We are a consumer toy brand, and contract makers build what we sell. For next season's remote-control animals we need a running lizard with its own mouse-shaped remote, for children of six and over.

1. Size: 36 cm from snout to tail tip, as the range is sold by length.
2. Character: the legs must visibly do the running. Head and tail sway as it goes, the eyes light up, and the front legs can be posed by hand and stay put.
3. Running: forward and backward on hard indoor floors, at 0.3 m/s or more. Steering is welcome only if it fits the price.
4. Control: from 8 m away in a room. The lizard stops within half a second of the key being released or the signal being lost.
5. Remote: for a small hand, at most 75 x 55 x 40 mm.
6. Power: 4.5 V in both lizard and remote, from replaceable household cells. One set gives the lizard 45 minutes of running.
7. Mass: at most 280 g for lizard and remote, with cells.
8. Packing: both lie in our standard carton, 390 x 120 x 160 mm inside.
9. Rough play: a child will hold a leg while the motor runs. The drive must survive 0.1 N·m at the hip. The head must take 50 N up or down at the snout.
10. Safety: ISO 8124 and IEC 62115. Cells can be reached only with a tool, and cover screws stay with the toy.
11. Volume: 100,000 a year.
12. Price: at most 4.80 USD ex works, packed, without cells.

The maker will be a general toy factory with its own toolroom, plastics moulding, spraying, pad printing, sewing and hand assembly lines. Suppliers nearby offer motors, circuit boards, wire goods, pressings, turned parts, die castings, rubber, blow moulding and cartons.

The designer's answer:

**What a running lizard has to withstand**

I take 220 g for the lizard, so 2.2 N. A leg that runs by turning meets the floor up to about 25 mm ahead of its axle. If the hind legs carry everything, that asks 2.2 N x 25 mm = 55 mNm at the hips. With a leg held, the drive must survive 100 mNm. The snout lies 90 mm ahead of the neck's pivot, so 50 N there puts 4.5 N·m on the neck.

**One motor, no steering**

| Choice | Taken | Rejected, and why |
|---|---|---|
| Legs | Two curled hind legs on one axle, half a turn apart | Linked walking legs need cranks and pivots at every leg, against the price |
| Steering | None: one motor | Two gearboxes of 23.2 mm side by side need 46.4 mm; the torso is 43.4 mm wide inside |
| Cells | Three AAA in an arch | Three AA side by side need 43.5 mm at the torso's widest line, and the shell narrows above it |
| Link | Infrared | Radio needs no line of sight but adds a radio at both ends, against the price |

The front feet slide. Head and tail hang on loose upright pivots and are meant to swing with the gait, 15° and 20° each way, without a drive.

**Legs that roll like one-spoke wheels**

Each hind leg curls up over a knee and down to the toes, and reaches 39.5 mm from the axle. The belly reaches 21 mm below the axle. At the worst angle one leg reaches about 32 mm down and the other 14.5 mm, so the middle of the axle can sink to (32 + 14.5) / 2 = 23 mm above the floor. That leaves about 2 mm with the body level, and less as it rolls.

**From motor to hip**

The 130-size motor is a stock part: 10,000 rpm at 4.5 V, and 6 mNm at a stall current of 1.5 A. An 8-tooth pinion drives a 24-tooth crown gear, which turns the drive across the body. Two 10:36 stages follow, 38.9:1 in all.

- Running: 55 mNm / 38.9 / 0.7 efficiency = 2.0 mNm, a third of the motor's stall.
- Stall: the cells and leads let through about 1.1 A, so 6 x 1.1 / 1.5 x 38.9 x 0.7 = 120 mNm.
- Speed: the cells allow 6 x 1.1 / 1.5 = 4.4 mNm at the motor, so at this load the hips turn at (1 - 2.0 / 4.4) x 257 = 140 rpm. The outline round a leg is about 170 mm, which gives 0.40 m/s before slip.

A clutch sits between running load and stall. A spring presses the output gear's six teeth into a notched dog on the axle with 14 N. The flanks slope at 40°, and I expect them to jump at 80 to 100 mNm when greased, still to be tested. At 100 mNm the last mesh carries 100 / 9 = 11 N on teeth 3 mm wide, whose root stress must still be worked out.

The 3 mm hexagon axle is weakest at its 2.3 mm clip grooves: 16 x 100 / (π x 2.3³) = 42 MPa. Even tripled by the grooves' corners, it stays below C45's shear yield of about 200 MPa. Acetal hubs run in the gearbox's nylon bores. A 10.6 mm flange on each hub lies behind the shell's 8.6 mm hole, so a pulled leg cannot draw the hub out.

**A neck that swings but does not snap**

The head nods on a forked link, pinned to an upright swivel. The shells stop the nod at nape and throat. Pressing the snout down pulls the link with 50 x 90 / 12.5 = 360 N. Its eyes have 17.8 mm² left beside the pin, so 20 MPa. The nylon swivel bends between its bearings with 360 x 4.4 x 5.8 / 10.2 = 0.9 N·m, some 35 MPa. The ABS peg that holds the link in the head is 5 mm thick at its foot. Alone it would see 360 x 2.4 / 11.8 = 73 MPa, too much for ABS, and the link's hole is 0.3 mm wider than the screw beside it, so the screw can't be relied on to share the pull. Before release the peg must become thick enough to carry it alone. These two are the pieces to watch.

The front legs turn in the neck. One spring wire across it clicks into notches in both, in 20° steps.

**Pieces, materials and processes**

At 100,000 a year every plastic piece repays a mould.

| Pieces | Material | Process, and what it asks |
|---|---|---|
| Torso, head and remote shells, slider, keys, eye backings | ABS | Injection moulded; 1.8 mm shells, drafted bosses |
| Eyes | Smoked PC | Injection moulded in a polished cavity |
| Front legs, hind legs and their inner covers | PVC | Injection moulded; hind legs are hollow and split along the leg |
| Tail | TPE | Injection moulded over a long tapered core |
| Motor pinion, middle gear, clutch dog, hubs, neck link, tail insert | Acetal | Injection moulded |
| Crown and output gears, gearbox halves, neck swivel | PA6 | Injection moulded |
| Key pad | Silicone | Compression moulded onto carbon pills |
| Axle | C45 steel | Hexagon bar, cut and grooved |
| Clutch spring, detent wire | Spring steel | Coiled; cut to length |
| Cell contacts | 301 stainless, nickel-plated | Stamped |
| Boards | FR4 | Etched and soldered |

Acetal meets nylon at every mesh and at the clutch, because unlike plastics wear less on each other.

Bought parts are the motor, LEDs, infrared receiver, two slide switches, cells, plugs and sockets, lead sleeves, carbon pills, pins, E-clips and 15 tapping screws.

**Leads through a moving neck**

Five thin leads serve the receiver in the crown and the eyes. A 3 mm silicone sleeve round them is squeezed into a 2.5 mm fork on each side of the joint, so the solder joints feel no pull. Motor, cells and head have keyed plugs, and all soldering is done before the shells close.

**Assembly and service**

1. Close the gearbox round motor, gears and axle, then press on the hubs.
2. Lay slider, switch, board, gearbox, neck and tail insert into the belly.
3. Plug in the leads and screw down the deck with its contacts.
4. Build the head round the link, with the front legs and their wire.
5. Snap on the hind legs and tail, load the cells and fit the back cover.
6. Build the remote in its upturned shell: emitter, switch, keys, board, then base, cells and door.

The owner opens only the two cell covers. Each screw has a 5 mm thread that is driven once through a 1.9 mm hole; after that its 1.6 mm waist runs there and the screw stays captive.

**Check against the brief**

1. Length: met to the nearest centimetre, 358 mm.
2. Character: lit eyes and posable legs are provided, though the front legs may no longer stay put once both have been forced together; the sway and the look of the gait are to be tested.
3. Speed: to be tested both ways, as one key runs it forward and one backward; 0.40 m/s before slip. It does not steer.
4. Control: range and stopping time to be tested. The controller is set to cut the motor 0.2 s after the last command.
5. Remote: met, about 68 x 47 x 32 mm of 75 x 55 x 40.
6. Power: 4.5 V met, 3 x 1.5 V in each. Running time to be tested; 45 minutes at an estimated 0.4 A take 0.3 Ah.
7. Mass: met by estimate, 245 g of 280 g; to be weighed.
8. Carton: met. The lizard is 358 mm long, of 390, about 112 mm wide over the hind toes, of 120, and about 92 mm high with a leg straight down. The remote above it makes 92 + 32 = 124 mm, of 160.
9. Held leg: the last mesh's root stress to be worked out and the slip torque to be tested. Snout: not met with the 5 mm peg; with the thicker one to be tested, the link's peg and the swivel first.
10. Safety: only a screwdriver opens the cell covers, and their screws' 2.3 mm threads sit behind 1.9 mm holes; that hold and the rest to be tested.
11. Volume: moulding fits on paper; at an assumed 40 s a shot, 100,000 shots take 1,100 of a year's 8,760 hours. The assembly time per toy must be worked out.
12. Price: not costed; the maker's quote is needed to compare with 4.80 USD. One motor, infrared and the simple legs serve it.

Weak spots still open:
- Belly clearance may fall below 2 mm in the worst part of a turn, so rugs will stop it. Whether it clears hard floors has to be worked out with roll and tilt together.
- On half-used cells the motor may stall at about the torque at which the clutch slips. A 20 s running limit guards it then, as the 0.9 A that flows may not trip the 1 A resettable fuse. Before release the clutch must be set to slip surely below that stall, and the held motor's heat tested to IEC 62115.

One more: forcing both front legs over their clicks at once may bend the detent wire for good. No lizard should be sold until the notches are so shallow that the wire springs back, and the hold that is left has to be tested. The model still has the deeper notches and the 5 mm peg.

design.py (build123d, millimetres) builds the pieces and their assembly, and ends with product, the parts list, where each made piece names the folder of its shop programs. Its other words: bodies: what moves as one, the first standing still; joins: how the copies of a body hold; joints: a tree, each at 0 in the pose drawn; holds_by: the pair that keeps a setting, or hand, or load; lifted: off the floor for this move; flexible: thin and springy; stops: copies that meet at the end of a range; couples: gears, screws, belts and cables; rolls: how it runs on the floor; springs: their two ends; cables: drawn only; order: each copy with the way it comes from, and how far; show: about six seconds of the product at work; along: threaded on before the wire is fixed; beside: lies by the product; wobbles: wheels off centre; bends: pressed aside as the other moves; yearly: how many are made in a year; spec: the ratings, loads, sizes and flows of such a product; turn: leaves its place by turning; drives: what moves each axis; balances: it walks, flies, swims or balances. Part 1 of 3:

FILE: design.py
"""Infrared lizard toy, 36 cm, with its mouse-shaped remote.

The lizard's pieces are built in the torso's frame: the hip axle is the Y axis, the snout points to -X, and -Y is its left side.
One motor turns both hind legs like one-spoke wheels; the front feet slide, and head and tail swing on loose pivots.
"""

import functools
import math
from bisect import bisect
from itertools import accumulate

from build123d import *


WALL = 1.8  # shells
DRAFT = 0.7  # bosses and ribs
SCALE_DEPTH, SCALE_GROOVE = 0.3, 0.6  # the grooves between the scales
SIDES, HANDS = (-1, 1), ("left", "right")

# Tapping screws 2.3 and their bosses
PILOT_D, CLEAR_D, BOSS_D, WELL_D, TOWER_D, SPIGOT = 1.9, 2.6, 5, 5, 7.6, 1
# The screws of both cell covers are captive, as IEC 62115 asks: the thread is driven through a narrow web once, and then the waist runs in it
WAIST_D, WAIST_L, CAPTIVE_L, WEB_HOLE_D = 1.6, 7, 12, 1.9

# Skins, a row to a section: x, half width, bottom, top, height of the widest line, fullness above it and below it, lean of the upper flank
TORSO = (
    (-56, 4.5, 0, 10.5, 5.5, 2.2, 2.2, 0.02), (-54, 9, -4.5, 15, 5.5, 2.2, 2.2, 0.02), (-50, 13.5, -9, 19, 5.5, 2.2, 2.2, 0.02),
    (-44, 17.5, -13.5, 21.5, 4.5, 2.3, 2.3, 0.02), (-35, 21, -18, 23.5, 1, 2.4, 2.3, 0.02), (-22, 23, -20.5, 24.5, 0.5, 2.3, 2.2, 0.02),
    (-5, 23.5, -21, 25, 0.5, 2.2, 2.15, 0.02), (12, 23, -20.5, 24.5, 0.5, 2.3, 2.15, 0.02), (26, 20, -17.5, 23, 0.5, 2.4, 2.3, 0.02),
    (35, 15, -12, 20.5, 0.5, 2.3, 2.1, 0.02), (40.5, 10.5, -7.5, 17, 0.5, 2.2, 2.1, 0.02), (43.5, 5, -4, 10.5, 0.5, 2.2, 2.1, 0.02))
HEAD = (
    (-138, 2.5, 35, 40, 37, 2.2, 2.2, 0.02), (-136.5, 5.5, 32, 42.5, 36.5, 2.4, 2.3, 0.02), (-133, 7.5, 29.5, 44.5, 35, 2.6, 2.3, 0.05),
    (-126, 11, 26, 46.5, 31.5, 2.7, 2.4, 0.12), (-116, 16.5, 20, 50.5, 26, 2.9, 2.4, 0.17), (-105, 20.5, 13.5, 52, 21.5, 3, 2.4, 0.18),
    (-94, 22, 8, 49, 17.5, 3, 2.4, 0.18), (-85, 21.5, 4, 43, 12.5, 3.1, 2.4, 0.15), (-78, 20, 0, 37, 8, 3.1, 2.3, 0.12),
    (-73, 17.5, -3, 30.5, 5.5, 2.6, 2.3, 0.05), (-67, 17, -6, 26.5, 4.5, 2.3, 2.3, 0.02), (-60, 17, -8.5, 24.5, 4.5, 2.2, 2.2, 0.02),
    (-50.5, 17, -11, 23.5, 4.5, 2.2, 2.2, 0.02))
TAIL = (
    (40.5, 16.5, -12, 23, 5, 2.1, 2.1, 0), (55, 15.5, -11.5, 21, 4, 2.1, 2.1, 0), (72, 13.5, -10, 17, 3, 2.1, 2.1, 0), (90, 12, -9.5, 13.5, 1.5, 2, 2, 0),
    (115, 10, -12, 8.5, -2, 2, 2, 0), (140, 8, -13.5, 3.5, -5, 2, 2, 0), (165, 6, -14, 0.5, -7, 2, 2, 0), (181, 4.3, -12.5, 0.5, -6, 2, 2, 0),
    (194, 3.5, -8.5, 2.5, -3, 2, 2, 0), (206, 2.8, -2, 6.5, 2, 2, 2, 0), (217, 2, 5, 11.5, 8.5, 2, 2, 0), (220, 0.8, 9, 11.5, 10.2, 2, 2, 0))

# Torso
STEP_X, STEP_Z = -41, 5  # the lower seam runs through the axle and steps up at the chest
COVER_X, COVER_Z, COVER_R, COVER_GAP = (-48.5, 37), 14, 5, 0.15
HIP_BOSS_D, HIP_FACE, HIP_HOLE_D = 17, 25, 8.6
BACK_CREST = ((-50, 20), (-43, 25), (-34.5, 28.5), (-25.5, 30), (-15, 31.5), (-5, 31.5), (4.5, 31.5), (14.5, 31), (22.5, 29), (30, 27), (35.5, 25))  # tips: x, z
BELLY_PLATES, PLATE_W = range(-32, 21, 7), 20
FINE_DEPTH, FINE_GROOVE = 0.2, 0.5  # the fainter lines of back, flanks and crown
BACK_SCALES, BACK_SCALE_PITCH, BACK_SCALE_SLANT = ((-43, 3), (-41, 11.5), (-30, 15.5), (-5, 17), (20, 15), (32, 10), (33, 3)), 7, 45  # their field from above: x, y
FLANK_FOLDS = (((-46, 8.5), (-27, 12)), ((-40, 5), (-15, 10.5)), ((-29, 3.5), (-11, 7.5)))  # from and to: x, z
TORSO_SCREWS = [(x, side * y) for x, y in ((-44.5, 11.8), (27, 12.5)) for side in SIDES]
TORSO_SEAT = 3  # where belly and deck meet at the screws
COVER_SCREW_X, COVER_SEAT = 26.5, 11
COVER_WEB_Z = COVER_SEAT - WAIST_L
TAB_W, TAB_X, TAB_Z = 4.6, (-50.2, -46.3), (15.4, 16.9)  # the cover's tab

CELL_D, CELL_L, TROUGH_R, TROUGH_WALL = 10.3, 44.3, 5.5, 1.2
CELL_X, CELL_Y, CELL_Z, SIDE_CELL_Z, KEEPER_X = -5, 10.1, 16.7, 12.4, 12
# Cell contacts, from the cell's axis: a fork whose barbs bite into a slot, and a finger that the cell bends back by 0.8 with 1.7 N
STRIP, PRONG_W, FINGER_W, FORK_W, BARB, BARB_ZS = 0.15, 1.2, 4, 7.6, (0.25, 0.9), (-5.5, -3.5)
FORK_FOOT, FORK_ROOT, FORK_TOP, TAG_W, TAG_L = -7, -5.6, 1.5, 1.8, 2.6
FINGER_R, FINGER_BENDS, FINGER_RUNS, FINGER_FREE = 0.6, (22, 55), (6.4, 1.8), 7
FINGER_REACH = STRIP + FINGER_RUNS[0] * math.sin(math.radians(FINGER_BENDS[0])) + (2 * FINGER_R + STRIP) * (1 - math.cos(math.radians(FINGER_BENDS[0])))
SLOT_W, SLOT_WALL, FORK_BITE = 1, 1.4, 0.06
TAG_Y = (FORK_W - FORK_BITE - TAG_W) / 2 - 0.3
BAY_HALF = CELL_L / 2 + FINGER_REACH

# Neck and tail pivots
NECK_X, NECK_SWING, NECK_NOD, NECK_RIM, PIVOT_PLAY = -48, 15, (-1.5, 12), -52, 0.3
PEG_D, PEG_Z, SWIVEL_D, SWIVEL_Z, NOD_EYE_D, NOD_PIN_D = 5, (-6, 11.5), 6.6, (-2, 7.9), 6.4, 2.5  # grooved pin to ISO 8742
LINK_W, LINK_NOSE_W, LINK_Z, LINK_SCREW_X, LINK_PEG_X, LINK_PEG_D, FORK_GAP = 12, 9, (0, 4.8), -62, -69, 5, 7.2
NOD_Z = sum(LINK_Z) / 2
# The shells stop the nod, at the nape and under the throat: 50 N on the snout pull the link with 360 N at most, and hardly bend it
NAPE_R, NAPE_W, NAPE_Z, THROAT_W, THROAT_Z = 5.5, 7, (16.5, 19.5), 6, -11.4
WIRE_GATE_W, WIRE_GATE_Z = 14.8, 10.5
# A silicone sleeve round the five neck leads is squeezed into a fork on each side of the joint
SLEEVE_BORE, SLEEVE_D, SLEEVE_L, GRIP_W, GRIP_L, GRIP_WALL = 1.6, 3, 4, 2.5, 2.2, 1.2
TORSO_GRIP, HEAD_GRIP = Vector(-36.2, -15.2, 4.2), Vector(-67, -7, 7.5)
TAIL_X, TAIL_SWING, TAIL_PIN_D, TAIL_PIN_L, TAIL_PIN_Z = 35.5, 20, 3, 20, -8.5  # pin to ISO 2338, shut in between belly and deck
TAIL_SLEEVE_D, TAIL_SLEEVE_Z, TAIL_ARM_W = 7, (-3, 6), 4.5
END_PLAY, PIN_GRIP = 0.15, 0.02  # the grip only holds a pin during assembly; then blind seats or its grooves keep it

# Tail
TAIL_CREST = ((40.6, 24), (44.5, 26.5), (51.5, 25.5), (58.5, 24), (65.5, 22.5), (72.5, 20.5), (77.5, 19), (82, 17.5))
TAIL_SCALES, TAIL_SCALE_PITCH, TAIL_SCALE_Y = (43, 190), 7, 2.8  # the scales stop short of the spine
BORE_AT, BORE_DROOP = (52, 4.8), 5.6  # the hollow's straight axis
TAIL_BORE = ((-14, 15.75, 16.3), (-5, 14.7, 15.5), (-2, 12.2, 13.2), (-0.2, 12.2, 13.2), (0, 13, 14), (18, 11.9, 12), (35, 10.5, 9.4), (60, 8.6, 8.2), (100, 5.5, 4.9), (130, 2.7, 2.8))  # along it: half width, half height
PLUG_T, PLUG_L, PLUG_Z, PLUG_FIN, PLUG_GRIP = 2.4, 16, 3.8, 2, 0.1

# Head. Ridges and limbs are rows of x, y, z and two half thicknesses
BROW = ((-126, -7, 42, 1, 1), (-117, -10.5, 45, 2.5, 2.5), (-105, -12.7, 46.8, 3, 3), (-94, -13.3, 44, 2.8, 3), (-84.5, -13, 38.5, 2.4, 3.4), (-76.5, -12.3, 34, 2, 4.2))
HORN_ROOT = ((-84, -11, 33, 2.6, 3.4), (-80, -11.3, 31, 2.8, 4), (-77, -11.5, 29, 2.8, 4.4))
BROW_RIDGE = ((-124, -5.5, 44.4, 1.4, 0.9), (-115, -8.5, 47.6, 2.6, 1.8), (-105, -10.5, 49.7, 2.5, 2), (-95, -11.3, 47, 2.3, 1.9), (-87, -11.8, 41.9, 1.6, 1.3))
NECK_CREST = ((-71, 29), (-65, 28.2), (-59.5, 28), (-54, 26.5))
CROWN_LINES = (((-130, 1.6), (-116, 3), (-102, 3.8), (-83, 4.2)), ((-112, 5.6), (-102, 6.6), (-85, 7.6)))  # x, y
EYELID, EYE_FOLD, EAR_DIMPLE = ((-114.5, 33.5), (-111, 28.8), (-104.5, 26.5), (-98.5, 28.5), (-95.3, 34)), ((-122, 37.5), (-118, 36.8), (-114, 37.6)), (-89.5, 22)  # x, z
CHEEK_SCALES = ((-88, 32, 3), (-83.5, 30, 3.5), (-87, 26.5, 3), (-79.5, 26.5, 3), (-82, 23, 3.5), (-77, 20.5, 3.5), (-82.5, 18, 3), (-77, 14.5, 3.5))  # x, z, half length
LIP_XS, LIP_R, LIP_PROUD, MOUTH_END, MOUTH_GAP = (-134, -129, -123, -115, -107, -99), 2, 1, -101, 0.5
SMILE = ((-104, 24.2), (-100, 24), (-97, 25), (-95, 27))
NOSTRIL = (-133, 41.5)
EYE_AT, EYE_WAY = Vector(-104.5, -14.1, 35), Vector(-0.2, -0.92, 0.33).normalized()  # the left eye's seat
EYE_R, EYE_D, EYE_FLANGE_D, EYE_FLANGE_T, EYE_WALL = 10, 16, 19.5, 1.1, 1.2
BACKING_T, LAMP_D, LAMP_H, LAMP_TUBE_L = 1.2, 3, 5.2, 3  # seat of a 3 mm LED
WINDOW_X, WINDOW_D = -102, 4.6
RECEIVER, RECEIVER_Z = (7, 6, 3), 49  # 38 kHz receiver module and its seat
HEAD_SCREWS = ((-121, 0, 31), (-87, -11, 17), (-87, 11, 17))  # x, y, height of the joint

# Front legs: a round plug turns in the neck, and its notched flange clicks from step to step under a spring wire, with some 0.12 N m
SHOULDER_X, SHOULDER_Z, SHOULDER_RANGE, SHOULDER_STEP = -67, 5, 40, 20
SOCKET_Y, SOCKET_D, SOCKET_RING_D, ARM_PLUG_D, ARM_FLANGE_D, ARM_FLANGE_Y = (13.5, 16.2), 6.8, 9.8, 6.6, 10, (11, 13.2)
NOTCH_R, NOTCH_DEPTH, LUG_R, LUG_ANGLE = 5.8, 0.85, 8, 20  # the lug stops the arm well short of the hind leg
DETENT_D, DETENT_L, DETENT_PRESS = 1.1, 28.5, 0.2
DETENT_Z = SHOULDER_Z + NOTCH_R - NOTCH_DEPTH + DETENT_D / math.sqrt(2) - DETENT_PRESS
ARM = ((SHOULDER_X, -14, SHOULDER_Z, 4, 4.3), (SHOULDER_X, -19, 4.5, 4, 4.3), (-66.5, -25, 1, 3.9, 4.3), (-69, -29, -3.5, 3.8, 4.3),
       (-75.5, -29.5, -7.2, 3.6, 4.1), (-83.5, -28, -10.5, 2.8, 3.3), (-91, -27.5, -11.5, 2.5, 6))
ARM_SCALES, ARM_SCALE_PITCH, ARM_SCALE_GROOVE = (-85, -19.5), 4, 0.4  # from the wrist (x) to the shoulder (y)
HAND_X, HAND_Y, HAND_Z, FINGERS = -88, -27.5, -11.5, ((-94, -19, 2.1), (-101, -22, 2.25), (-105, -27, 2.4), (-102.5, -32, 2.3), (-97, -36, 2.2))  # tips: x, y, radius
FINGER_JOINTS = ((0, 0.9), (0.3, 0.55), (0.55, 0.25), (0.75, 0.45), (1, 0))  # how far along, how much thinner than the tip
FINGER_CREASES = (0.55, 0.7, 0.85)  # how far along

# Hind legs: ribs from the outer outline (x, z) to the inner one (x, z), and the half thickness
LEG_Y = 33.5
LEG = ((-3.5, -13.5, -0.5, -13.7, 1.2), (-8.5, -12, 4, -12.5, 4.2), (-13, -6.5, 8, -8, 6.8), (-14.5, 2, 10, -1.5, 7.8), (-12.5, 11.5, 12, 3.5, 8),
       (-7, 21, 13, 6.5, 7.8), (1, 27.5, 14.3, 7.8, 7.5), (11, 29.5, 15.6, 8, 7.2), (21, 25.5, 17.3, 7, 6.9), (30, 17, 21, 4.3, 6.4),
       (38, 7.5, 26, 1.5, 6), (39.5, -0.5, 29.5, -1.5, 5.5), (36.5, -6, 32, -6, 3.5))
LEG_SCALES, LEG_SCALE_Y = (20, 5), 2  # along and across; they fade toward the seam and stop short of it
LEG_PEGS, LEG_PEG_D = ((-1, 14), (20, 15.5)), 2
ANKLE_Z = 1  # the inner cover ends here; the foot is one piece with the outer shell
FOOT_CURL = ((34, 6), (34.3, -3), (33.3, -11), (30.2, -18), (26, -25), (21, -31))  # the foot's middle surface: x, z
PALM = ((0.5, -33.5, 4.5, 4), (-2, -35, 6.5, 4.2), (-5, -37.5, 9.2, 3.7), (-9, -39, 9.5, 2.7), (-12.5, -39.5, 7.5, 1.3))  # z, y, half width, half thickness
TOE_R, FOOT_PULL = 2.9, 25  # the foot's slides draw out at this slant, past the thigh
TOE_WEBS, WEB_R, WEB_T = ((-47.6, -10), (-42.9, -12.8), (-38.8, -16.8)), 2.1, 2.6  # they fill the narrow ends between the toes: y, z
TOES = (((-32.5, -5), (-30.5, -17)), ((-35.5, -6), (-37, -22)), ((-38, -6), (-44.5, -25)), ((-40.5, -5.5), (-51, -18.5)), ((-41.5, -4), (-53, -9.5)))  # root and tip: y, z

# Gears, module 0.5: 8:24 through a crown gear, then 10:36 twice, 38.9 in all
MODULE, PRESSURE, SHIFT, ADDENDUM, MOTOR_ADDENDUM, BACKLASH = 0.5, 20, 0.25, 1, 0.85, 0.1
MOTOR_TEETH, CROWN_TEETH, PINION_TEETH, WHEEL_TEETH = 8, 24, 10, 36
CENTRES = MODULE * (PINION_TEETH + WHEEL_TEETH) / 2 - 0.05  # under load the bearings' play opens it to 11.6, where the contact ratio is 1.3
CROWN_AT = Vector(-1.5, -12)
MIDDLE_AT = CROWN_AT / 2 + Vector(-CROWN_AT.Y, CROWN_AT.X).normalized() * math.sqrt(CENTRES ** 2 - CROWN_AT.length ** 2 / 4)
SHAFT_D, SHAFT_L, GEAR_BORE = 2, 20, 2.1  # shafts to ISO 2338
CROWN_RS, CROWN_Y = (5.9, 7), (1.4, 2.7, 3.9, 7.6)  # hub face, disc from and to, end of its pinion
MIDDLE_Y, BARREL_D = (-3.4, 2.2, 5, 7.5), 6.5  # pinion from and to, wheel from and to
OUTPUT_Y, OUTPUT_HUB_D = (-3.5, -2.6, 0.4), 6.5  # end of the hub, wheel from and to
# Overload clutch, greased: the spring presses the output gear's teeth into the dog with 14 N, and with 16 N as they jump at about 0.09 N m; two E-clips take the thrust
DOG_D, DOG_L, DOG_TEETH, DOG_TOOTH_H, DOG_RAMP = 9, 3.3, 6, 0.6, 40
SPRING_WIRE, SPRING_D, SPRING_COILS, SPRING_L, SPRING_FREE = 0.6, 5.4, 4, 5.6, 10.3
CLIP_D, CLIP_T, CLIP_MOUTH, GROOVE_D, GROOVE_W = 6, 0.6, 2.1, 2.3, 0.65  # DIN 6799
CLIP_YS = (OUTPUT_Y[0] - SPRING_L - CLIP_T, OUTPUT_Y[2] + DOG_L)
GROOVE_YS = (CLIP_YS[0], CLIP_YS[1] + CLIP_T - GROOVE_W)
# Hexagon axle and its hubs
AXLE_AF, AXLE_L, HEX_GRIP = 3, 42, 0.08
HUB_Y, JOURNAL_D, JOURNAL_PLAY, HUB_D = (13, 17.2, 25.6, 32), 6, 0.12, 8  # inner end, collar from and to, end of the key
KEY_D, KEY_FLAT, KEY_GRIP = 6.4, 2, 0.02  # the leg sits tight on a D-shaped key
CATCH_Y, CATCH_W, CATCH_GAP, CATCH_PLAY, CATCH_BARB = 37, 3.6, 3.7, 0.25, (0.35, 1.4)  # two prongs beyond the key stand free in the leg's socket and snap behind it
HUB_FLANGE_D, HUB_FLANGE_Y = 10.6, (19.4, 20.6)  # lies inside the shells and keeps the hub on the axle when a leg is pulled

# 130-size motor, along its axis from the crown gear's shaft
MOTOR_TILT, MOTOR_FACE, MOTOR_L, MOTOR_D, MOTOR_FLATS, MOTOR_NOSE, MOTOR_BELL, MOTOR_SHAFT_L = 14, 10.9, 25, 20, 15, (6, 1.6), (10, 2), 9.5
MOTOR_PINION = (4.6, 8.4)
# Gearbox
CHEEK_Y, GEARBOX_TOP, GEARBOX_WALL, BEARING_D = (10.2, 11.6), 5.6, 1.2, 9
GEARBOX_OUTLINE = ((-39.2, -9), (-35.9, 3.6), (-24, 3.6), (-20, GEARBOX_TOP), (12, GEARBOX_TOP), (17, 3.6), (21.6, 3.6), (21.6, -2), (13, -13), (2, -15.4), (-21, -15.4), (-23, -15.7), (-31, -13.7))
GEARBOX_SCREWS, GEARBOX_SEAT = ((19, 0.8), (-13.5, 2.3)), 5.5
# Main board, upright in two grooves by the left flank
BOARD, BOARD_AT, PAD_PITCH = (27, 15.5, 1), Vector(-20.3, -12.9, -3.75), 2
BOARD_PADS = {name: (-8.4 + k * PAD_PITCH, 6.2) for k, name in enumerate(("IR-", "IR+", "IR", "EYE+", "EYE-"))} | {"BAT+": (-11.9, 6.2), "SW": (-11.9, 4.2)}
# Keyed plugs of the PicoBlade kind, 1.25 pitch; their contacts and solder pins are left out
PLUG_PITCH, SOCKET_T, SOCKET_WALL, SOCKET_DEPTH, PLUG_COLLAR = 1.25, 3.4, 0.5, 3, 1
SIDE_SOCKET_L, TOP_SOCKET_L, LINE_SOCKET_L = 5.5, 4.2, 9.5
MOTOR_SOCKET_X, CELL_SOCKET_X, HEAD_SOCKET_AT = 3.9, 10.1, Vector(-87, 0, 24)  # two at the board's upper edge, mouth up, and one in the skull, mouth down
POWER_WIRE, SIGNAL_WIRE = 0.9, 0.6  # AWG 28 and AWG 32 over their insulation
# Slide switch with mounting ears
SWITCH, SWITCH_EARS, LEVER, SWITCH_TRAVEL, SWITCH_PITCH = (4, 8.6, 3.6), (14, 0.4), (1.5, 6), 2, 2.5
SWITCH_X, SWITCH_Z, OVERTRAVEL = -41.7, -10.6, 0.6
EAR_Y, EAR_POST_W = 5.7, 2.2  # posts back the ears against a push on the knob
KNOB, KNOB_FLANGE = (3.6, 5, 7), (4.9, 7.8, 1)

# Remote, in a frame of its own with the nose toward -X
MOUSE = (
    (-29, 3.5, 1, 8, 3.5, 2, 2, 0.02), (-27.5, 10, -0.5, 13, 3.5, 2, 2.2, 0.02), (-23.5, 16.5, -2, 19, 3.5, 2.1, 2.4, 0.02), (-17, 20.5, -3, 24, 3.5, 2.2, 2.6, 0.02),
    (-10, 22.5, -3, 28, 3.5, 2.2, 2.6, 0.02), (2, 23.5, -3, 31, 3.5, 2.2, 2.6, 0.02), (14, 22.5, -3, 29.5, 3.5, 2.2, 2.6, 0.02), (24, 18, -2.5, 24, 3.5, 2.2, 2.6, 0.02),
    (30.5, 11, -1, 15.5, 3.5, 2.1, 2.3, 0.02), (33, 3, 1.5, 6.5, 3.5, 2, 2, 0.02))
MOUSE_HEAD_AT, MOUSE_HEAD_R, MOUSE_SEAM = Vector(-13.5, 0, 5), 20, 3
EAR_AT, EAR, EAR_SPLAY = Vector(-16, -11, 14), (4.2, 6.2, 14.5), 18  # half depth, half width and height of the left ear
MOUSE_EYE_WAY, MOUSE_EYE_R, MOUSE_EYE_DEPTH = Vector(-13, -8, 12).normalized(), 8, 0.7
PILOT_LAMP_X, PILOT_LAMP_D, EMITTER_Z, EMITTER_X, EMITTER_D, EMITTER_H = -18.5, 4.4, 10.5, -27.5, 5, 8.6
KEY_CENTRE, KEY_R, KEY_TOP, KEY_CROWN, KEY_TRAVEL = 2.5, 7, 32, 32, 0.8
ARROW = ((-4.5, 1.4), (-3, 3.4), (0.5, 3.4), (0.5, 5), (5.5, 0))  # half a key
KEY_FLANGE_Z, KEY_STEM_D = (24.2, 25.2), 2.4
MOUSE_SWITCH_AT, MOUSE_SWITCH_TURN = Vector(15.9, -17.3, 12), 20
MOUSE_BOARD_Z, MOUSE_BOARD_T, MOUSE_SPIGOT_D = 17.8, 1, 4
PAD_D, PAD_T, PAD_PEG_R, PAD_PEG_D, DOME_D, DOME_H, DOME_WALL = 22.6, 1, 9, 1.8, 7.6, 3.4, 0.55
PILL_D, PILL_T = 3, 0.5
MOUSE_BOARD = ((-22, 5.5), (-13.5, 12.5), (9, 12.5), (23, 5))  # half its outline
MOUSE_PADS, MOUSE_SOCKET_AT = {"SW": (14, -7.6), "BAT+": (11.8, -8.6), "IR+": (-20, 3.6), "IR-": (-20, -3.6)}, (13.4, 6.4)
MOUSE_SCREWS = ((-11, -8.8), (-11, 8.8), (18.5, 0))
BUTTON_D, BUTTON_H, BUTTON_AT = 11.6, 5.4, (2.5, 7.6)  # three IEC LR44 cells on edge
BUTTON_HALF = 1.5 * BUTTON_H + FINGER_REACH
DOOR_X, DOOR_W, DOOR_SCREW_X, DOOR_CUP_D, DOOR_CUP_Z, DOOR_WEB_Z, DOOR_TAB_W = (-5, 12.5), 25, -9.5, 7.2, 3.6, 2.2, 6

PITCH, ROLL, HIP_HEIGHT = 6.6, 4.4, 28
TAIL_TURN = 4
MOUSE_AT, MOUSE_TURN = (48, -98), 15


def even(rows, count, steps):
    """Rows at even steps, on curves that pass through the given ones and never overshoot them."""
    rates = [[(v - u) / h for u, v in zip(a, b)] for a, b, h in zip(rows, rows[1:], steps)]
    slopes = [rates[0], *([2 * p * q / (p + q) if p * q > 0 else 0 for p, q in zip(a, b)] for a, b in zip(rates, rates[1:])), rates[-1]]
    out = []
    for i in range(count):
        s, k = i * sum(steps) / (count - 1), 0
        while k < len(steps) - 1 and s > steps[k]:
            s, k = s - steps[k], k + 1
        t, h = s / steps[k], steps[k]
        out.append([(1 + 2 * t) * (1 - t) ** 2 * a + t * (1 - t) ** 2 * h * p + t * t * (3 - 2 * t) * b + t * t * (t - 1) * h * q
                    for a, b, p, q in zip(rows[k], rows[k + 1], slopes[k], slopes[k + 1])])
    return out


def stations(rows, count):
    return even(rows, count, [math.hypot(b[0] - a[0], max(abs(v - u) for u, v in zip(a[1:4], b[1:4]))) for a, b in zip(rows, rows[1:])])


def row_at(rows, x):
    fine = stations(rows, 200)
    k = min(max(bisect([r[0] for r in fine], x), 1), len(fine) - 1)
    return [u + (v - u) * (x - fine[k - 1][0]) / (fine[k][0] - fine[k - 1][0]) for u, v in zip(fine[k - 1], fine[k])]


def flank(rows, x, z):
    """The half width of a skin at a place on or above its widest line."""
    _, half, _, top, mid, power, _, lean = row_at(rows, x)
    return (half - lean * (z - mid)) * (1 - (abs(z - mid) / (top - mid)) ** power) ** (1 / power)


def section(x, half, bottom, top, mid, n_top, n_low, lean):
    """The outline across X: two arches that meet at the widest line."""
    edges = []
    for high, power, slope in ((top - mid, n_top, lean), (bottom - mid, n_low, min(lean, 0.02))):
        inward, turns = slope * abs(high), [k * math.pi / 200 for k in range(201)]
        rise = [math.sin(t) ** (2 / power) if 0 < k < 200 else 0 for k, t in enumerate(turns)]
        fine = [Vector(x, (half - inward * r) * math.copysign(abs(math.cos(t)) ** (2 / power), math.cos(t)), mid + high * r) for t, r in zip(turns, rise)]
        run = [0, *accumulate((b - a).length for a, b in zip(fine, fine[1:]))]
        spots = [(bisect(run, s := run[-1] * k / 10) - 1, s) for k in range(1, 10)]
        points = [fine[0], *(fine[i] + (fine[i + 1] - fine[i]) * ((s - run[i]) / (run[i + 1] - run[i])) for i, s in spots), fine[-1]]
        ways = [Vector(0, -inward, way * high).normalized() * (run[-1] / 10) for way in (1, -1)]
        edges.append(Edge.make_spline(points, ways, parameters=list(range(11)), scale=False))
    return Wire(edges)


@functools.cache
def body(rows, wall=0, open_end=False):
    """A smooth solid through the rows; with a wall, the room inside it."""
    if wall:
        fine, inner = stations(rows, 120), []
        for before, r, after in zip([fine[0], *fine], fine, [*fine[1:], fine[-1]]):
            half, bottom, top = (r[i] + way * wall * math.hypot(1, (after[i] - before[i]) / (after[0] - before[0])) for i, way in ((1, -1), (2, 1), (3, -1)))
            if r[0] >= rows[0][0] + wall and (open_end or r[0] <= rows[-1][0] - wall) and half > 1.5 and top - bottom > 3:
                inner.append((r[0], half, bottom, top, min(max(r[4], bottom + 1.2), top - 1.2), *r[5:]))
        rows = inner
    return Solid.make_loft([section(*r) for r in stations(rows, 24)])


def oval(centre, u, v):
    points = [centre + u * math.cos(k * math.pi / 6) + v * math.sin(k * math.pi / 6) for k in range(13)]
    return Wire([Edge.make_spline(points[:12], periodic=True, parameters=list(range(13)))])


def limb(rows, across, count=14):
    """A finger, limb or ridge with round ends; each row's first half thickness lies toward across."""
    rows = list(rows)
    for way in (1, -1):
        a, b = rows[::way][:2]
        out = (Vector(a[:3]) - Vector(b[:3])).normalized() * min(a[3:])
        rows = ([(*(Vector(a[:3]) + out * math.cos(math.radians(t))), *(r * math.sin(math.radians(t)) for r in a[3:])) for t in (15, 40, 65)] + rows[::way])[::way]
    rows, rings = even(rows, count, [math.dist(a, b) ** 0.6 for a, b in zip(rows, rows[1:])]), []
    for before, r, after in zip([rows[0], *rows], rows, [*rows[1:], rows[-1]]):
        ahead = (Vector(after[:3]) - Vector(before[:3])).normalized()
        v = ahead.cross(Vector(across)).normalized()
        rings.append(oval(Vector(r[:3]), v.cross(ahead) * r[3], v * r[4]))
    return Solid.make_loft(rings)


def outline(points):
    return Face(Wire.make_polygon(points))


def through_y(face, half=60):
    """A side view's outline, drawn in XY, as a solid that runs right across the lizard."""
    return Solid.extrude(Plane.XZ.offset(half) * face, (0, 2 * half, 0))


def post(x, y, root, tip, d, draft=DRAFT, on=Plane.XY):
    """A boss or a core pin along Z that is d across at its tip."""
    high, foot = abs(tip - root), Plane((x, y, root), x_dir=(0.6, 0.8, 0), z_dir=(0, 0, tip - root))
    if not draft:
        return on * Solid.make_cylinder(d / 2, high, foot)
    return on * Solid.make_cone(d / 2 + high * math.tan(math.radians(draft)), d / 2, high, foot)


def rib(xs, ys, root, tip, draft=DRAFT, on=Plane.XY):
    """A rib, block or pocket along Z that spans xs and ys at its tip."""
    high, (x0, x1), (y0, y1) = abs(tip - root), sorted(xs), sorted(ys)
    more, way = high * math.tan(math.radians(draft)), math.copysign(1, tip - root)
    foot = Plane((x0 - more, y1 + more if way > 0 else y0 - more, root), x_dir=(1, 0, 0), z_dir=(0, -way, 0))
    return on * Solid.make_wedge(x1 - x0 + 2 * more, high, y1 - y0 + 2 * more, more, more, x1 - x0 + more, y1 - y0 + more, foot)


def pilot(x, y, mouth, depth, on=Plane.XY):
    """The tapered hole for a tapping screw; a negative depth runs toward -Z."""
    return post(x, y, mouth - math.copysign(0.5, depth), mouth + depth, PILOT_D - 2 * abs(depth) * math.tan(math.radians(DRAFT)), DRAFT, on)


def about(centre, size):
    return centre - size / 2, centre + size / 2


def both_sides(solids):
    return [*solids, *(s.mirror(Plane.XZ) for s in solids)]


def crest(rows, tips, sunk=1.2):
    """A row of teeth along the spine, each rising from the foot of the one before to its tip."""
    teeth = []
    for (x0, _), (x1, z1) in zip(tips, tips[1:]):
        ends = []
        for x, z, rake in ((x0 + 0.2, row_at(rows, x0)[3] + 0.9, 0), (x1, z1, 0.9)):
            foot = row_at(rows, x)[3] - sunk
            half = 0.45 + 0.28 * (z - foot)
            ends.append(Wire.make_polygon([(x + rake, -half, foot), (x + rake, half, foot), (x, 0.45, z), (x, -0.45, z)]))
        teeth.append(Solid.make_loft(ends, ruled=True))
    return teeth


def screw_tower(x, y, seat, depth=35):
    """A lower shell's tower, and what is cored out of it: the well, the hole and the socket for the upper shell's boss."""
    cored = [post(x, y, seat - depth, seat - WALL, WELL_D), post(x, y, seat - 2, seat + 0.5, CLEAR_D, 0), post(x, y, seat + 2, seat, BOSS_D + 0.2, 0)]
    return post(x, y, seat - depth, seat + SPIGOT, TOWER_D), cored


def hexagon(flats):
    return outline([(flats / math.sqrt(3) * math.cos(k * math.pi / 3), flats / math.sqrt(3) * math.sin(k * math.pi / 3)) for k in range(6)])


def involute(angle):
    return math.tan(angle) - angle


def half_tooth(teeth, shift, radius):
    """Half the angle that a tooth takes at a radius."""
    pressure = math.radians(PRESSURE)
    base = MODULE * teeth / 2 * math.cos(pressure)
    pitch_half = (math.pi / 2 + 2 * shift * math.tan(pressure) - BACKLASH / 2 / MODULE) / teeth
    return pitch_half + involute(pressure) - involute(math.acos(min(base / radius, 1)))


def gear_face(teeth, shift, addendum):
    """An involute gear's outline with one tooth on +X."""
    pitch = MODULE * teeth / 2
    root, tip = pitch + MODULE * (shift - addendum - 0.25), pitch + MODULE * (shift + addendum)
    start = max(root, pitch * math.cos(math.radians(PRESSURE)))
    radii, edges = (start, (start + tip) / 2, tip), []
    for k in range(teeth):
        spot = lambda r, side, n=k: Vector(r, 0).rotate(Axis.Z, math.degrees(2 * math.pi * n / teeth + side * half_tooth(teeth, shift, r)))
        edges += [Edge.make_three_point_arc(*(spot(r, side) for r in radii)) for side in SIDES]
        edges += [Edge.make_line(spot(tip, -1), spot(tip, 1)), Edge.make_line(spot(root, 1), spot(root, -1, k + 1))]
        edges += [Edge.make_line(spot(root, side), spot(start, side)) for side in SIDES if start > root]
    return Face(Wire(edges))


# Torso

@functools.cache
def torso_skin():
    with BuildPart() as skin:
        add(body(TORSO))
        with BuildSketch(Plane.YZ) as boss:
            Polygon((19, 0), (HIP_FACE, 0), (HIP_FACE, HIP_HOLE_D / 2 + 1), (HIP_FACE - 0.4, HIP_BOSS_D / 2 - 1), (HIP_FACE - 1.4, HIP_BOSS_D / 2), (19, HIP_BOSS_D / 2), align=None)
            mirror(about=Plane.YZ)
        revolve(axis=Axis.Y)
    return skin.part


def back_scales():
    with BuildPart() as grooves:
        with BuildSketch(Plane.XY.offset(COVER_Z)):
            for way in SIDES:
                with Locations([(x, 0) for x in range(TORSO[0][0], COVER_X[1] + 2 * BACK_SCALE_PITCH, BACK_SCALE_PITCH)]):
                    Rectangle(FINE_GROOVE, 80, rotation=way * BACK_SCALE_SLANT)
            Polygon(*BACK_SCALES[::-1], align=None, mode=Mode.INTERSECT)
        extrude(amount=30, dir=(0, 0, 1))
        add(body(TORSO, FINE_DEPTH), mode=Mode.SUBTRACT)
    return both_sides(grooves.part.solids())


def flank_fold(start, end):
    """A small step in the left flank, which runs out upward and toward both ends."""
    line = [Vector(start) + (Vector(end) - Vector(start)) * k / 6 for k in range(7)]
    ledge = Edge.make_spline([Vector(p.X, (FINE_DEPTH if 0 < k < 6 else -FINE_DEPTH) - flank(TORSO, p.X, p.Y), p.Y) for k, p in enumerate(line)])
    return Solid.extrude(Face.extrude(ledge, (0, -2, 0.5)), Vector(0, 0, 6).rotate(Axis.X, -DRAFT))


def under_seam():
    return through_y(outline([(-90, STEP_Z), (STEP_X - 0.3, STEP_Z), (STEP_X + 0.3, 0), (80, 0), (80, -60), (-90, -60)]))


def cover_zone(more=0, ends=0):
    """All that lies above the upper seam, grown by more and shortened at its ends."""
    with BuildSketch() as side_view:
        with Locations((sum(COVER_X) / 2, COVER_Z - more)):
            RectangleRounded(COVER_X[1] - COVER_X[0] + 2 * (more - ends), 60, COVER_R + more, align=(Align.CENTER, Align.MIN))
    return through_y(side_view.sketch.face())


def swing_gate(x, way, width, swing, seam, floor):
    """The notch in a shell's rim in which an arm swings about an upright pivot; its sides are the stops."""
    flank_way, rims = Vector(way, 0).rotate(Axis.Z, way * swing), []
    for z in (seam + math.copysign(1, seam - floor), floor):
        root = Vector(0, width / 2 / math.cos(math.radians(swing)) + abs(z - floor) * math.tan(math.radians(DRAFT))) + flank_way * 3.8
        rims.append(Wire.make_polygon([(x + p.X, side * p.Y, z) for side in (1, -1) for p in [root, root + flank_way * 9][::side]]))
    return Solid.make_loft(rims, ruled=True)


def tail_gate(way):
    """In the belly (-1) or in the deck (1)."""
    return swing_gate(TAIL_X, 1, TAIL_ARM_W - 0.06, TAIL_SWING, 0, TAIL_SLEEVE_Z[way > 0] + way * 2 * PIVOT_PLAY)


def nodded(angle):
    return Pos(NECK_X, 0, NOD_Z) * Rot(0, -angle, 0) * Pos(-NECK_X, 0, -NOD_Z)


def neck_gate():
    """Its sides stop the head's swing; its sloping floor stays clear of the link."""
    return swing_gate(NECK_X, -1, LINK_W - 0.06, NECK_SWING, STEP_Z, -3) & nodded(NECK_NOD[1] + 3) * rib(about(NECK_X, 40), (-20, 20), 12, LINK_Z[0], 0)


def past_neck():
    """All that lies behind the neck's rim, which leans forward from the seam."""
    return through_y(outline([(NECK_RIM, SHOULDER_Z), (NECK_RIM - 1, SHOULDER_Z + 30), (0, SHOULDER_Z + 30), (0, SHOULDER_Z - 30), (NECK_RIM - 1, SHOULDER_Z - 30)]))


def nape(more=0):
    """The drum about the neck's axis against which the raised head stops."""
    return post(NECK_X, 0, NAPE_Z[0] - 5, NAPE_Z[1], 2 * (NAPE_R + more))


def grip(at, root):
    """The fork that squeezes a sleeve, and its slot."""
    top = at.Z + SLEEVE_D / 2 + 0.4
    return (rib(about(at.X, GRIP_L), about(at.Y, GRIP_W + 2 * GRIP_WALL), root, top),
            rib(about(at.X, 2 * GRIP_L), about(at.Y, GRIP_W), top + 1, at.Z - SLEEVE_D / 2))


def wire_gate():
    return rib((NECK_X - 10, NECK_X - 4.3), about(0, WIRE_GATE_W), 0, WIRE_GATE_Z, 1)


def tab_window():
    """A square shaft in the deck: the neck's peg runs in its foot, and the cover's tab hooks under a ledge at its top."""
    top = COVER_Z + COVER_R + 0.5
    return rib(about(NECK_X, PEG_D + 0.05), about(0, PEG_D + 0.05), SWIVEL_Z[1], top) - rib((NECK_X - 5, COVER_X[0]), (-5, 5), top + 1, TAB_Z[1] + 0.2, 0)


def slider_slot():
    return rib(about(SWITCH_X, KNOB[0] + 0.4), about(0, KNOB[1] + SWITCH_TRAVEL + OVERTRAVEL), -20, SWITCH_Z - KNOB_FLANGE[2] - 0.1)


def hip_hole():
    return post(0, 0, -30, 30, HIP_HOLE_D, 0, Plane.XZ)


MOTOR_PLANE = Plane((CROWN_AT.X, 0, CROWN_AT.Y), x_dir=(0, -1, 0), z_dir=Vector(-1, 0, 0).rotate(Axis.Y, MOTOR_TILT))  # Z runs back along the motor


def cover_tower():
    """Under the cover's boss lies a chamber, into which the thread of the captive screw drops."""
    x, web = COVER_SCREW_X, COVER_WEB_Z
    cored = [post(x, 0, -24, web, WELL_D), post(x, 0, web - 1, COVER_SEAT, WEB_HOLE_D, 0), post(x, 0, COVER_SEAT + 1, web + WALL, CLEAR_D + 0.4), post(x, 0, COVER_SEAT + 2, COVER_SEAT, BOSS_D + 0.2, 0)]
    return post(x, 0, -24, COVER_SEAT + SPIGOT, TOWER_D), cored


def make_belly():
    towers = [screw_tower(x, y, TORSO_SEAT) for x, y in TORSO_SCREWS] + [cover_tower()]
    fork, slot = grip(TORSO_GRIP, -18)
    board_x, board_y, board_foot = about(BOARD_AT.X, BOARD[0]), (BOARD_AT.Y - BOARD[2], BOARD_AT.Y), BOARD_AT.Z - BOARD[1] / 2
    motor_foot = MOTOR_PLANE.from_local_coords((0, -MOTOR_FLATS / 2 - 0.1 - GEARBOX_WALL, 23))
    slider_floor = SWITCH_Z - KNOB_FLANGE[2] - 0.1
    with BuildPart() as fittings:
        add(post(NECK_X, 0, -15, SWIVEL_Z[0], PEG_D + 2.8))
        add(post(TAIL_X, 0, -18, TAIL_SLEEVE_Z[0], TAIL_PIN_D + 3.2))
        add([rib(about(0, BEARING_D + 3.4), (side * (CHEEK_Y[1] + 0.35), side * (CHEEK_Y[1] + 1.45)), -24, -0.5) for side in SIDES])  # cradles of the gearbox
        add(rib((motor_foot.X - 1.2, motor_foot.X), about(0, 12), -24, motor_foot.Z))
        add([rib((x - way * 1.2, x + way * 1.3), (board_y[0] - 1.1, board_y[1] + 1), -22, board_foot + 6) for x, way in zip(board_x, SIDES)])
        add(rib(about(SWITCH_X, KNOB_FLANGE[0] + 2.1), about(0, SWITCH_EARS[0] + 2.4), -20, SWITCH_Z + 0.8))
        add([fork - slot, rib(about(TORSO_GRIP.X, GRIP_L), (TORSO_GRIP.Y, -25), -18, -0.3)])
        add(body(TORSO, WALL / 2), mode=Mode.INTERSECT)
    with BuildPart() as plates:
        add([rib(about(x, SCALE_GROOVE), about(0, PLATE_W), -30, -10, 0) for x in BELLY_PLATES])
        add(body(TORSO, SCALE_DEPTH), mode=Mode.SUBTRACT)
    with BuildPart() as part:
        add(torso_skin())
        add(under_seam(), mode=Mode.INTERSECT)
        add(rib(about(NECK_X, 6), about(0, THROAT_W), PEG_Z[0], THROAT_Z) & nodded(NECK_NOD[1]) * past_neck())  # the lowered head's throat meets it
        add(body(TORSO, WALL), mode=Mode.SUBTRACT)
        add(plates.part, mode=Mode.SUBTRACT)
        add(fittings.part)
        add([tower & body(TORSO, 0.4 * WALL) for tower, _ in towers])
        add([core for _, cored in towers for core in cored], mode=Mode.SUBTRACT)
        add([hip_hole(), post(0, 0, -14, 14, BEARING_D + 0.3, 0, Plane.XZ), tail_gate(-1), neck_gate()], mode=Mode.SUBTRACT)
        add(post(CROWN_AT.X, CROWN_AT.Y, -CROWN_Y[0], -CROWN_Y[2] - 0.6, 2 * CROWN_RS[1] + 1, 0, Plane.XZ), mode=Mode.SUBTRACT)  # room for the crown gear's rim
        add([post(NECK_X, 0, 0, PEG_Z[0] - PIVOT_PLAY, PEG_D + 0.2), post(TAIL_X, 0, 0, TAIL_PIN_Z, TAIL_PIN_D + 0.1)], mode=Mode.SUBTRACT)
        add(rib((board_x[0] - 0.2, board_x[1] + 0.2), (board_y[0] - 0.1, board_y[1] + 0.1), board_foot + 7, board_foot), mode=Mode.SUBTRACT)
        add([rib(about(SWITCH_X, SWITCH[0] + 0.1), about(0, SWITCH_EARS[0] + 0.1), SWITCH_Z + 1, SWITCH_Z, 0),
             rib(about(SWITCH_X, KNOB_FLANGE[0] + 0.3), about(0, KNOB_FLANGE[1] + SWITCH_TRAVEL + OVERTRAVEL), 0, slider_floor),
             slider_slot()], mode=Mode.SUBTRACT)
    return part.part


CELLS = ((-CELL_Y, SIDE_CELL_Z), (0, CELL_Z), (CELL_Y, SIDE_CELL_Z))
BAY_ENDS = [Pos(CELL_X, 0, 0) * Rot(0, 0, turn) * Pos(-BAY_HALF, 0, 0) for turn in (0, 180)]  # X points into the bay


def troughs(more, half):
    """The three beds of the cells, grown by more."""
    with BuildPart() as beds:
        with BuildSketch(Plane.YZ.offset(CELL_X)):
            for y, z in CELLS:
                with Locations((y, z)):
                    Circle(TROUGH_R + more)
                    Rectangle(2 * (TROUGH_R + more), 15, align=(Align.CENTER, Align.MIN))
        extrude(amount=half + 1, both=True)
        add(rib(about(CELL_X, 2 * half), (-30, 30), COVER_Z + 15, SIDE_CELL_Z - TROUGH_R - more - 0.1), mode=Mode.INTERSECT)
    return beds.part


def contact_slot(y, z):
    """A contact's slot behind the end wall of a bay, and the window for its finger; X points at the cell."""
    return [rib((0, SLOT_W), about(y, FORK_W), z + 12, z + FORK_FOOT) & rib((-1, 2), about(y, FORK_W - FORK_BITE), z + 13, z + FORK_FOOT - 1, 0),
            rib((0.5, SLOT_W + SLOT_WALL + 0.5), about(y, FINGER_W + 0.8), z + 12, z + FORK_ROOT - 0.3)]


def tag_hole(y, z):
    return rib((0, SLOT_W), about(y, TAG_W + 0.6), z + FORK_FOOT + 1, z + FORK_FOOT - 3, 0)


def cell_bay():
    """The cells' beds and the contacts' slots: at the front a bridge for the left and the middle cell and a single contact for the right one, at the rear the reverse."""
    with BuildPart() as bay:
        add(troughs(0, BAY_HALF - SLOT_W - SLOT_WALL))
        for end in BAY_ENDS:
            add([end * slot for y, z in CELLS for slot in contact_slot(y, z)])
            add([end * rib((0, SLOT_W), (-CELL_Y, 0), CELL_Z + 12, CELL_Z + FORK_FOOT), end * tag_hole(CELL_Y + TAG_Y, SIDE_CELL_Z)])
    return bay.part


def make_deck():
    floor, block = COVER_Z - WALL, (-1.2, SLOT_W + SLOT_WALL)
    with BuildPart() as fittings:
        add([post(x, y, COVER_Z + COVER_R, TORSO_SEAT, BOSS_D) for x, y in TORSO_SCREWS])
        add(post(TAIL_X, 0, COVER_Z + COVER_R, TAIL_SLEEVE_Z[1] + PIVOT_PLAY, TAIL_PIN_D + 3))
        add(rib(about(NECK_X, PEG_D + 2.6), about(0, PEG_D + 2.6), 21, SWIVEL_Z[1] + PIVOT_PLAY))  # upper bearing of the neck's peg
        add(rib(about(BOARD_AT.X, 1.2), about(BOARD_AT.Y - BOARD[2] / 2, 2.4), floor, BOARD_AT.Z + BOARD[1] / 2 + 0.2))  # keeps the board in its grooves
        add(rib((TORSO[0][0], NECK_X), about(0, 1.4), 21, WIRE_GATE_Z + 0.5))  # ties that bearing to the nose
        add(rib(about(TORSO_GRIP.X, GRIP_L), about(TORSO_GRIP.Y, GRIP_W - 0.6), floor + 1, TORSO_GRIP.Z + GRIP_W / 2))  # shuts the sleeve's fork
        add([rib((SWITCH_X - 1, SWITCH_X + SWITCH[0] / 2), about(side * EAR_Y, EAR_POST_W), floor + 1, SWITCH_Z + SWITCH_EARS[1]) for side in SIDES])
        add(rib((TORSO[-1][0] - WALL - 0.2, TORSO[-1][0]), about(0, 16), floor + 2, 0))  # lines the flat rear wall
        add(troughs(TROUGH_WALL, BAY_HALF - 1) & rib((-60, 60), (-30, 30), 0, floor + 0.5, 0))
        for end in BAY_ENDS:
            add([end * rib(block, about(y, FORK_W + 2.2 if y else 2 * CELL_Y), floor + 0.5, z + FORK_FOOT - 1) for y, z in CELLS])  # the middle block runs into the outer ones
        add(body(TORSO, WALL / 2), mode=Mode.INTERSECT)
        add(cover_zone(WALL / 2), mode=Mode.SUBTRACT)
    with BuildPart() as part:
        add(torso_skin())
        add(nape() & rib((NECK_X - 10, NECK_X), about(0, NAPE_W), 0, 30))
        add([under_seam(), cover_zone()], mode=Mode.SUBTRACT)
        add(body(TORSO, WALL) - cover_zone(WALL), mode=Mode.SUBTRACT)
        add(both_sides([flank_fold(*fold) for fold in FLANK_FOLDS]), mode=Mode.SUBTRACT)
        add(fittings.part)
        add([end * rib(block, about(0, FORK_W + 2.2), COVER_Z - 0.5, CELL_Z + FORK_TOP) for end in BAY_ENDS])
        add(cell_bay(), mode=Mode.SUBTRACT)
        add([pilot(x, y, TORSO_SEAT, 8) for x, y in TORSO_SCREWS], mode=Mode.SUBTRACT)
        add([post(TAIL_X, 0, 0, TAIL_PIN_Z + TAIL_PIN_L + 0.3, TAIL_PIN_D + 0.1), post(COVER_SCREW_X, 0, floor - 1, COVER_Z + 1, BOSS_D + 1.6, 0)], mode=Mode.SUBTRACT)
        add([hip_hole(), tail_gate(1), wire_gate(), tab_window()], mode=Mode.SUBTRACT)
    return part.part


def make_back_cover():
    with BuildPart() as keepers:  # two ribs hold the cells down
        add([rib(about(CELL_X + side * KEEPER_X, 1), (-25, 25), 26, COVER_Z + 2) for side in SIDES])
        add(body(TORSO, WALL / 2), mode=Mode.INTERSECT)
        add([post(y, z, -40, 40, CELL_D + 0.3, 0, Plane.YZ) for y, z in CELLS], mode=Mode.SUBTRACT)
        add(rib((-40, 40), about(0, CELL_Y + 4), 0, CELL_Z + 2.5, 0), mode=Mode.SUBTRACT)
    with BuildPart() as part:
        add(body(TORSO))
        add(crest(TORSO, BACK_CREST))
        add(cover_zone(ends=COVER_GAP), mode=Mode.INTERSECT)
        add(body(TORSO, WALL), mode=Mode.SUBTRACT)
        add(back_scales(), mode=Mode.SUBTRACT)
        add(keepers.part)
        add(post(COVER_SCREW_X, 0, row_at(TORSO, COVER_SCREW_X)[3] - 0.9, COVER_SEAT, BOSS_D))
        add(pilot(COVER_SCREW_X, 0, COVER_SEAT, 9.5), mode=Mode.SUBTRACT)
        with BuildSketch(Plane.XZ):  # the tab that hooks under the deck
            neck, roof = COVER_X[0] + COVER_GAP, row_at(TORSO, COVER_X[0])[3]
            Polygon((TAB_X[0], TAB_Z[0]), (TAB_X[1] - 0.1, TAB_Z[0]), (TAB_X[1], roof), (neck, roof - 0.6), (neck, TAB_Z[1]), (TAB_X[0] + 0.5, TAB_Z[1]), (TAB_X[0], TAB_Z[1] - 0.3), align=None)
        extrude(amount=TAB_W / 2, both=True)
    return part.part


def make_slider():
    with BuildPart() as part:
        add(rib(about(0, KNOB_FLANGE[0]), about(0, KNOB_FLANGE[1]), KNOB_FLANGE[2], 0, 0))
        with BuildSketch():
            RectangleRounded(KNOB[0], KNOB[1], 0.6)
        extrude(amount=-KNOB[2], taper=1)
        chamfer(part.faces().sort_by(Axis.Z)[0].edges(), 0.3)
        add(rib(about(0, LEVER[0] + 0.1), about(0, LEVER[0] + 0.1), 2, 1.2 - KNOB[2]), mode=Mode.SUBTRACT)  # socket for the lever
    return part.part


# Cell contacts: flat against X = 0, the finger toward +X, the cell's axis on X

def finger(y, z):
    first, second = FINGER_BENDS
    with BuildPart() as blade:
        with BuildSketch(Plane.XZ.offset(-y)):
            with BuildLine():
                for face in (-STRIP / 2, STRIP / 2):
                    out = JernArc((STRIP / 2 + face, z + FORK_ROOT), (0, 1), FINGER_R + STRIP / 2 - face, -first)
                    run = Line(out @ 1, out @ 1 + (out % 1) * FINGER_RUNS[0])
                    back = JernArc(run @ 1, run % 1, FINGER_R + STRIP / 2 + face, second)
                    lead = Line(back @ 1, back @ 1 + (back % 1) * FINGER_RUNS[1])
                    if face < 0:
                        ends = out @ 0, lead @ 1
                Line(ends[0], out @ 0)
                Line(ends[1], lead @ 1)
            make_face()
        extrude(amount=FINGER_W / 2, both=True)
    return blade.part

def fork_outline(bridge):
    """The flat part of a contact, as y and z. A bridge has a second, lower fork toward -Y; a single contact has a solder tag."""
    edge, prong, drop = FORK_W / 2, FORK_W / 2 - PRONG_W, SIDE_CELL_Z - CELL_Z
    barbs = [corner for z in BARB_ZS for corner in ((edge, z - BARB[1]), (edge + BARB[0], z), (edge, z))]
    right = [(edge, FORK_FOOT), *barbs, (edge, FORK_TOP), (prong, FORK_TOP), (prong, FORK_ROOT)]
    left = [(-y, z) for y, z in right[::-1]]
    if not bridge:
        tag = TAG_Y + TAG_W / 2
        return [*right, *left, (tag - TAG_W, FORK_FOOT), (tag - TAG_W, FORK_FOOT - TAG_L), (tag, FORK_FOOT - TAG_L), (tag, FORK_FOOT)]
    riser = edge - CELL_Y - FORK_BITE
    return [*right, (prong - CELL_Y, FORK_ROOT), (prong - CELL_Y, FORK_ROOT + drop), *((y - CELL_Y, z + drop) for y, z in left), (riser, FORK_FOOT + drop), (riser, FORK_FOOT)]


def contact(bridge):
    with BuildPart() as part:
        with BuildSketch(Plane.YZ):
            Polygon(*fork_outline(bridge), align=None)
        extrude(amount=STRIP, dir=(1, 0, 0))
        add([finger(0, 0), finger(-CELL_Y, SIDE_CELL_Z - CELL_Z)] if bridge else finger(0, 0))
    return part.part


def make_contact():
    return contact(bridge=False)


def make_bridge_contact():
    return contact(bridge=True)


# Head

def under_mouth(gap=0):
    """All that lies below the seam of the head, which starts as the mouth and ends at the neck; gap moves it by the open mouth's half."""
    line = [Vector(r[0], r[4] + 0.5 + gap * (MOUTH_GAP / 2 if r[0] < MOUTH_END else 0.05)) for r in stations(HEAD, 24)]
    front, rear = line[0] - Vector(40, 0), line[-1] + Vector(40, 0)
    corners = [line[-1], rear, Vector(rear.X, -60), Vector(front.X, -60), front, line[0]]
    return through_y(Face(Wire([Edge.make_spline(line), *(Edge.make_line(a, b) for a, b in zip(corners, corners[1:]))])))


def on_head(x, z, sunk):
    return Vector(x, sunk - flank(HEAD, x, z), z)


@functools.cache
def head_skin():
    lip = [(*on_head(x, row_at(HEAD, x)[4] + 0.5, LIP_R - LIP_PROUD), LIP_R, LIP_R) for x in LIP_XS]
    lip[0], lip[-1] = ((r[0], r[1] + 1, *r[2:]) for r in (lip[0], lip[-1]))
    with BuildPart() as skin:
        add(body(HEAD))
        add(both_sides([limb(lip, (0, 1, 0), 18)]))
    return skin.part


EYE_PLANES = [Plane(Vector(EYE_AT.X, -side * EYE_AT.Y, EYE_AT.Z), z_dir=(EYE_WAY.X, -side * EYE_WAY.Y, EYE_WAY.Z)) for side in SIDES]


def socket_pads(way):
    """In the lower (-1) or the upper (1) shell."""
    return [rib(about(SHOULDER_X, ARM_FLANGE_D + 2), (side * (SOCKET_Y[0] - 0.1), side * 25), SHOULDER_Z + way * 14, SHOULDER_Z - way * 2) for side in SIDES]


def shoulder_sockets():
    with BuildPart() as sockets:
        add(post(SHOULDER_X, SHOULDER_Z, SOCKET_Y[0] - 1, 20, SOCKET_D, 0, Plane.XZ))
        add(post(SHOULDER_X, SHOULDER_Z, 22, SOCKET_Y[1], SOCKET_RING_D, 0, Plane.XZ))
        mirror(about=Plane.XZ)
    return sockets.part


def arm_stops(way):
    """The ledges that the lugs of the arms meet, in the lower (-1) or the upper (1) shell."""
    with BuildPart() as ledges:
        add(rib(about(SHOULDER_X + (5 if way < 0 else 3.5), 2.8), (-ARM_FLANGE_Y[0], -SOCKET_Y[0] - 1), SHOULDER_Z + way * 20, SHOULDER_Z + way * (2 if way < 0 else 5)))
        with BuildSketch(Plane.XZ):
            with Locations((SHOULDER_X, SHOULDER_Z)):
                Circle(NOTCH_R + 0.2 if way > 0 else ARM_FLANGE_D / 2 + 0.2)
                Polygon((0, 0), *(Vector(2 * LUG_R, 0).rotate(Axis.Z, turn) for turn in (-SHOULDER_RANGE, LUG_ANGLE + SHOULDER_RANGE)), align=None)
        extrude(amount=20, mode=Mode.SUBTRACT)
    return both_sides(ledges.part.solids())


def eye_window():
    """The opening of the left eye: round, with a pointed front corner."""
    with BuildPart() as window:
        with BuildSketch(Plane.XZ.offset(-EYE_AT.Y - 6)):
            with Locations((EYE_AT.X, EYE_AT.Z)):
                Ellipse(EYE_D / 2, EYE_D / 2 - 0.4)
                Polygon((-EYE_FLANGE_D / 2 + 0.2, 2), (-EYE_FLANGE_D / 2 + 0.5, -0.5), (-5.4, -5.4), (0, 0), (-3, 6.8), align=None)
        extrude(amount=20)
    return window.part


def crown_lines():
    with BuildPart() as grooves:
        with BuildSketch(Plane.XY.offset(HEAD[0][2])):
            for line in CROWN_LINES:
                with BuildLine():
                    left, right = (Spline([(x, y + side * FINE_GROOVE / 2) for x, y in line]) for side in SIDES)
                    Line(left @ 0, right @ 0)
                    Line(left @ 1, right @ 1)
                make_face()
        extrude(amount=20, dir=(0, 0, 1))
        add(body(HEAD, FINE_DEPTH, True), mode=Mode.SUBTRACT)
    return both_sides(grooves.part.solids())
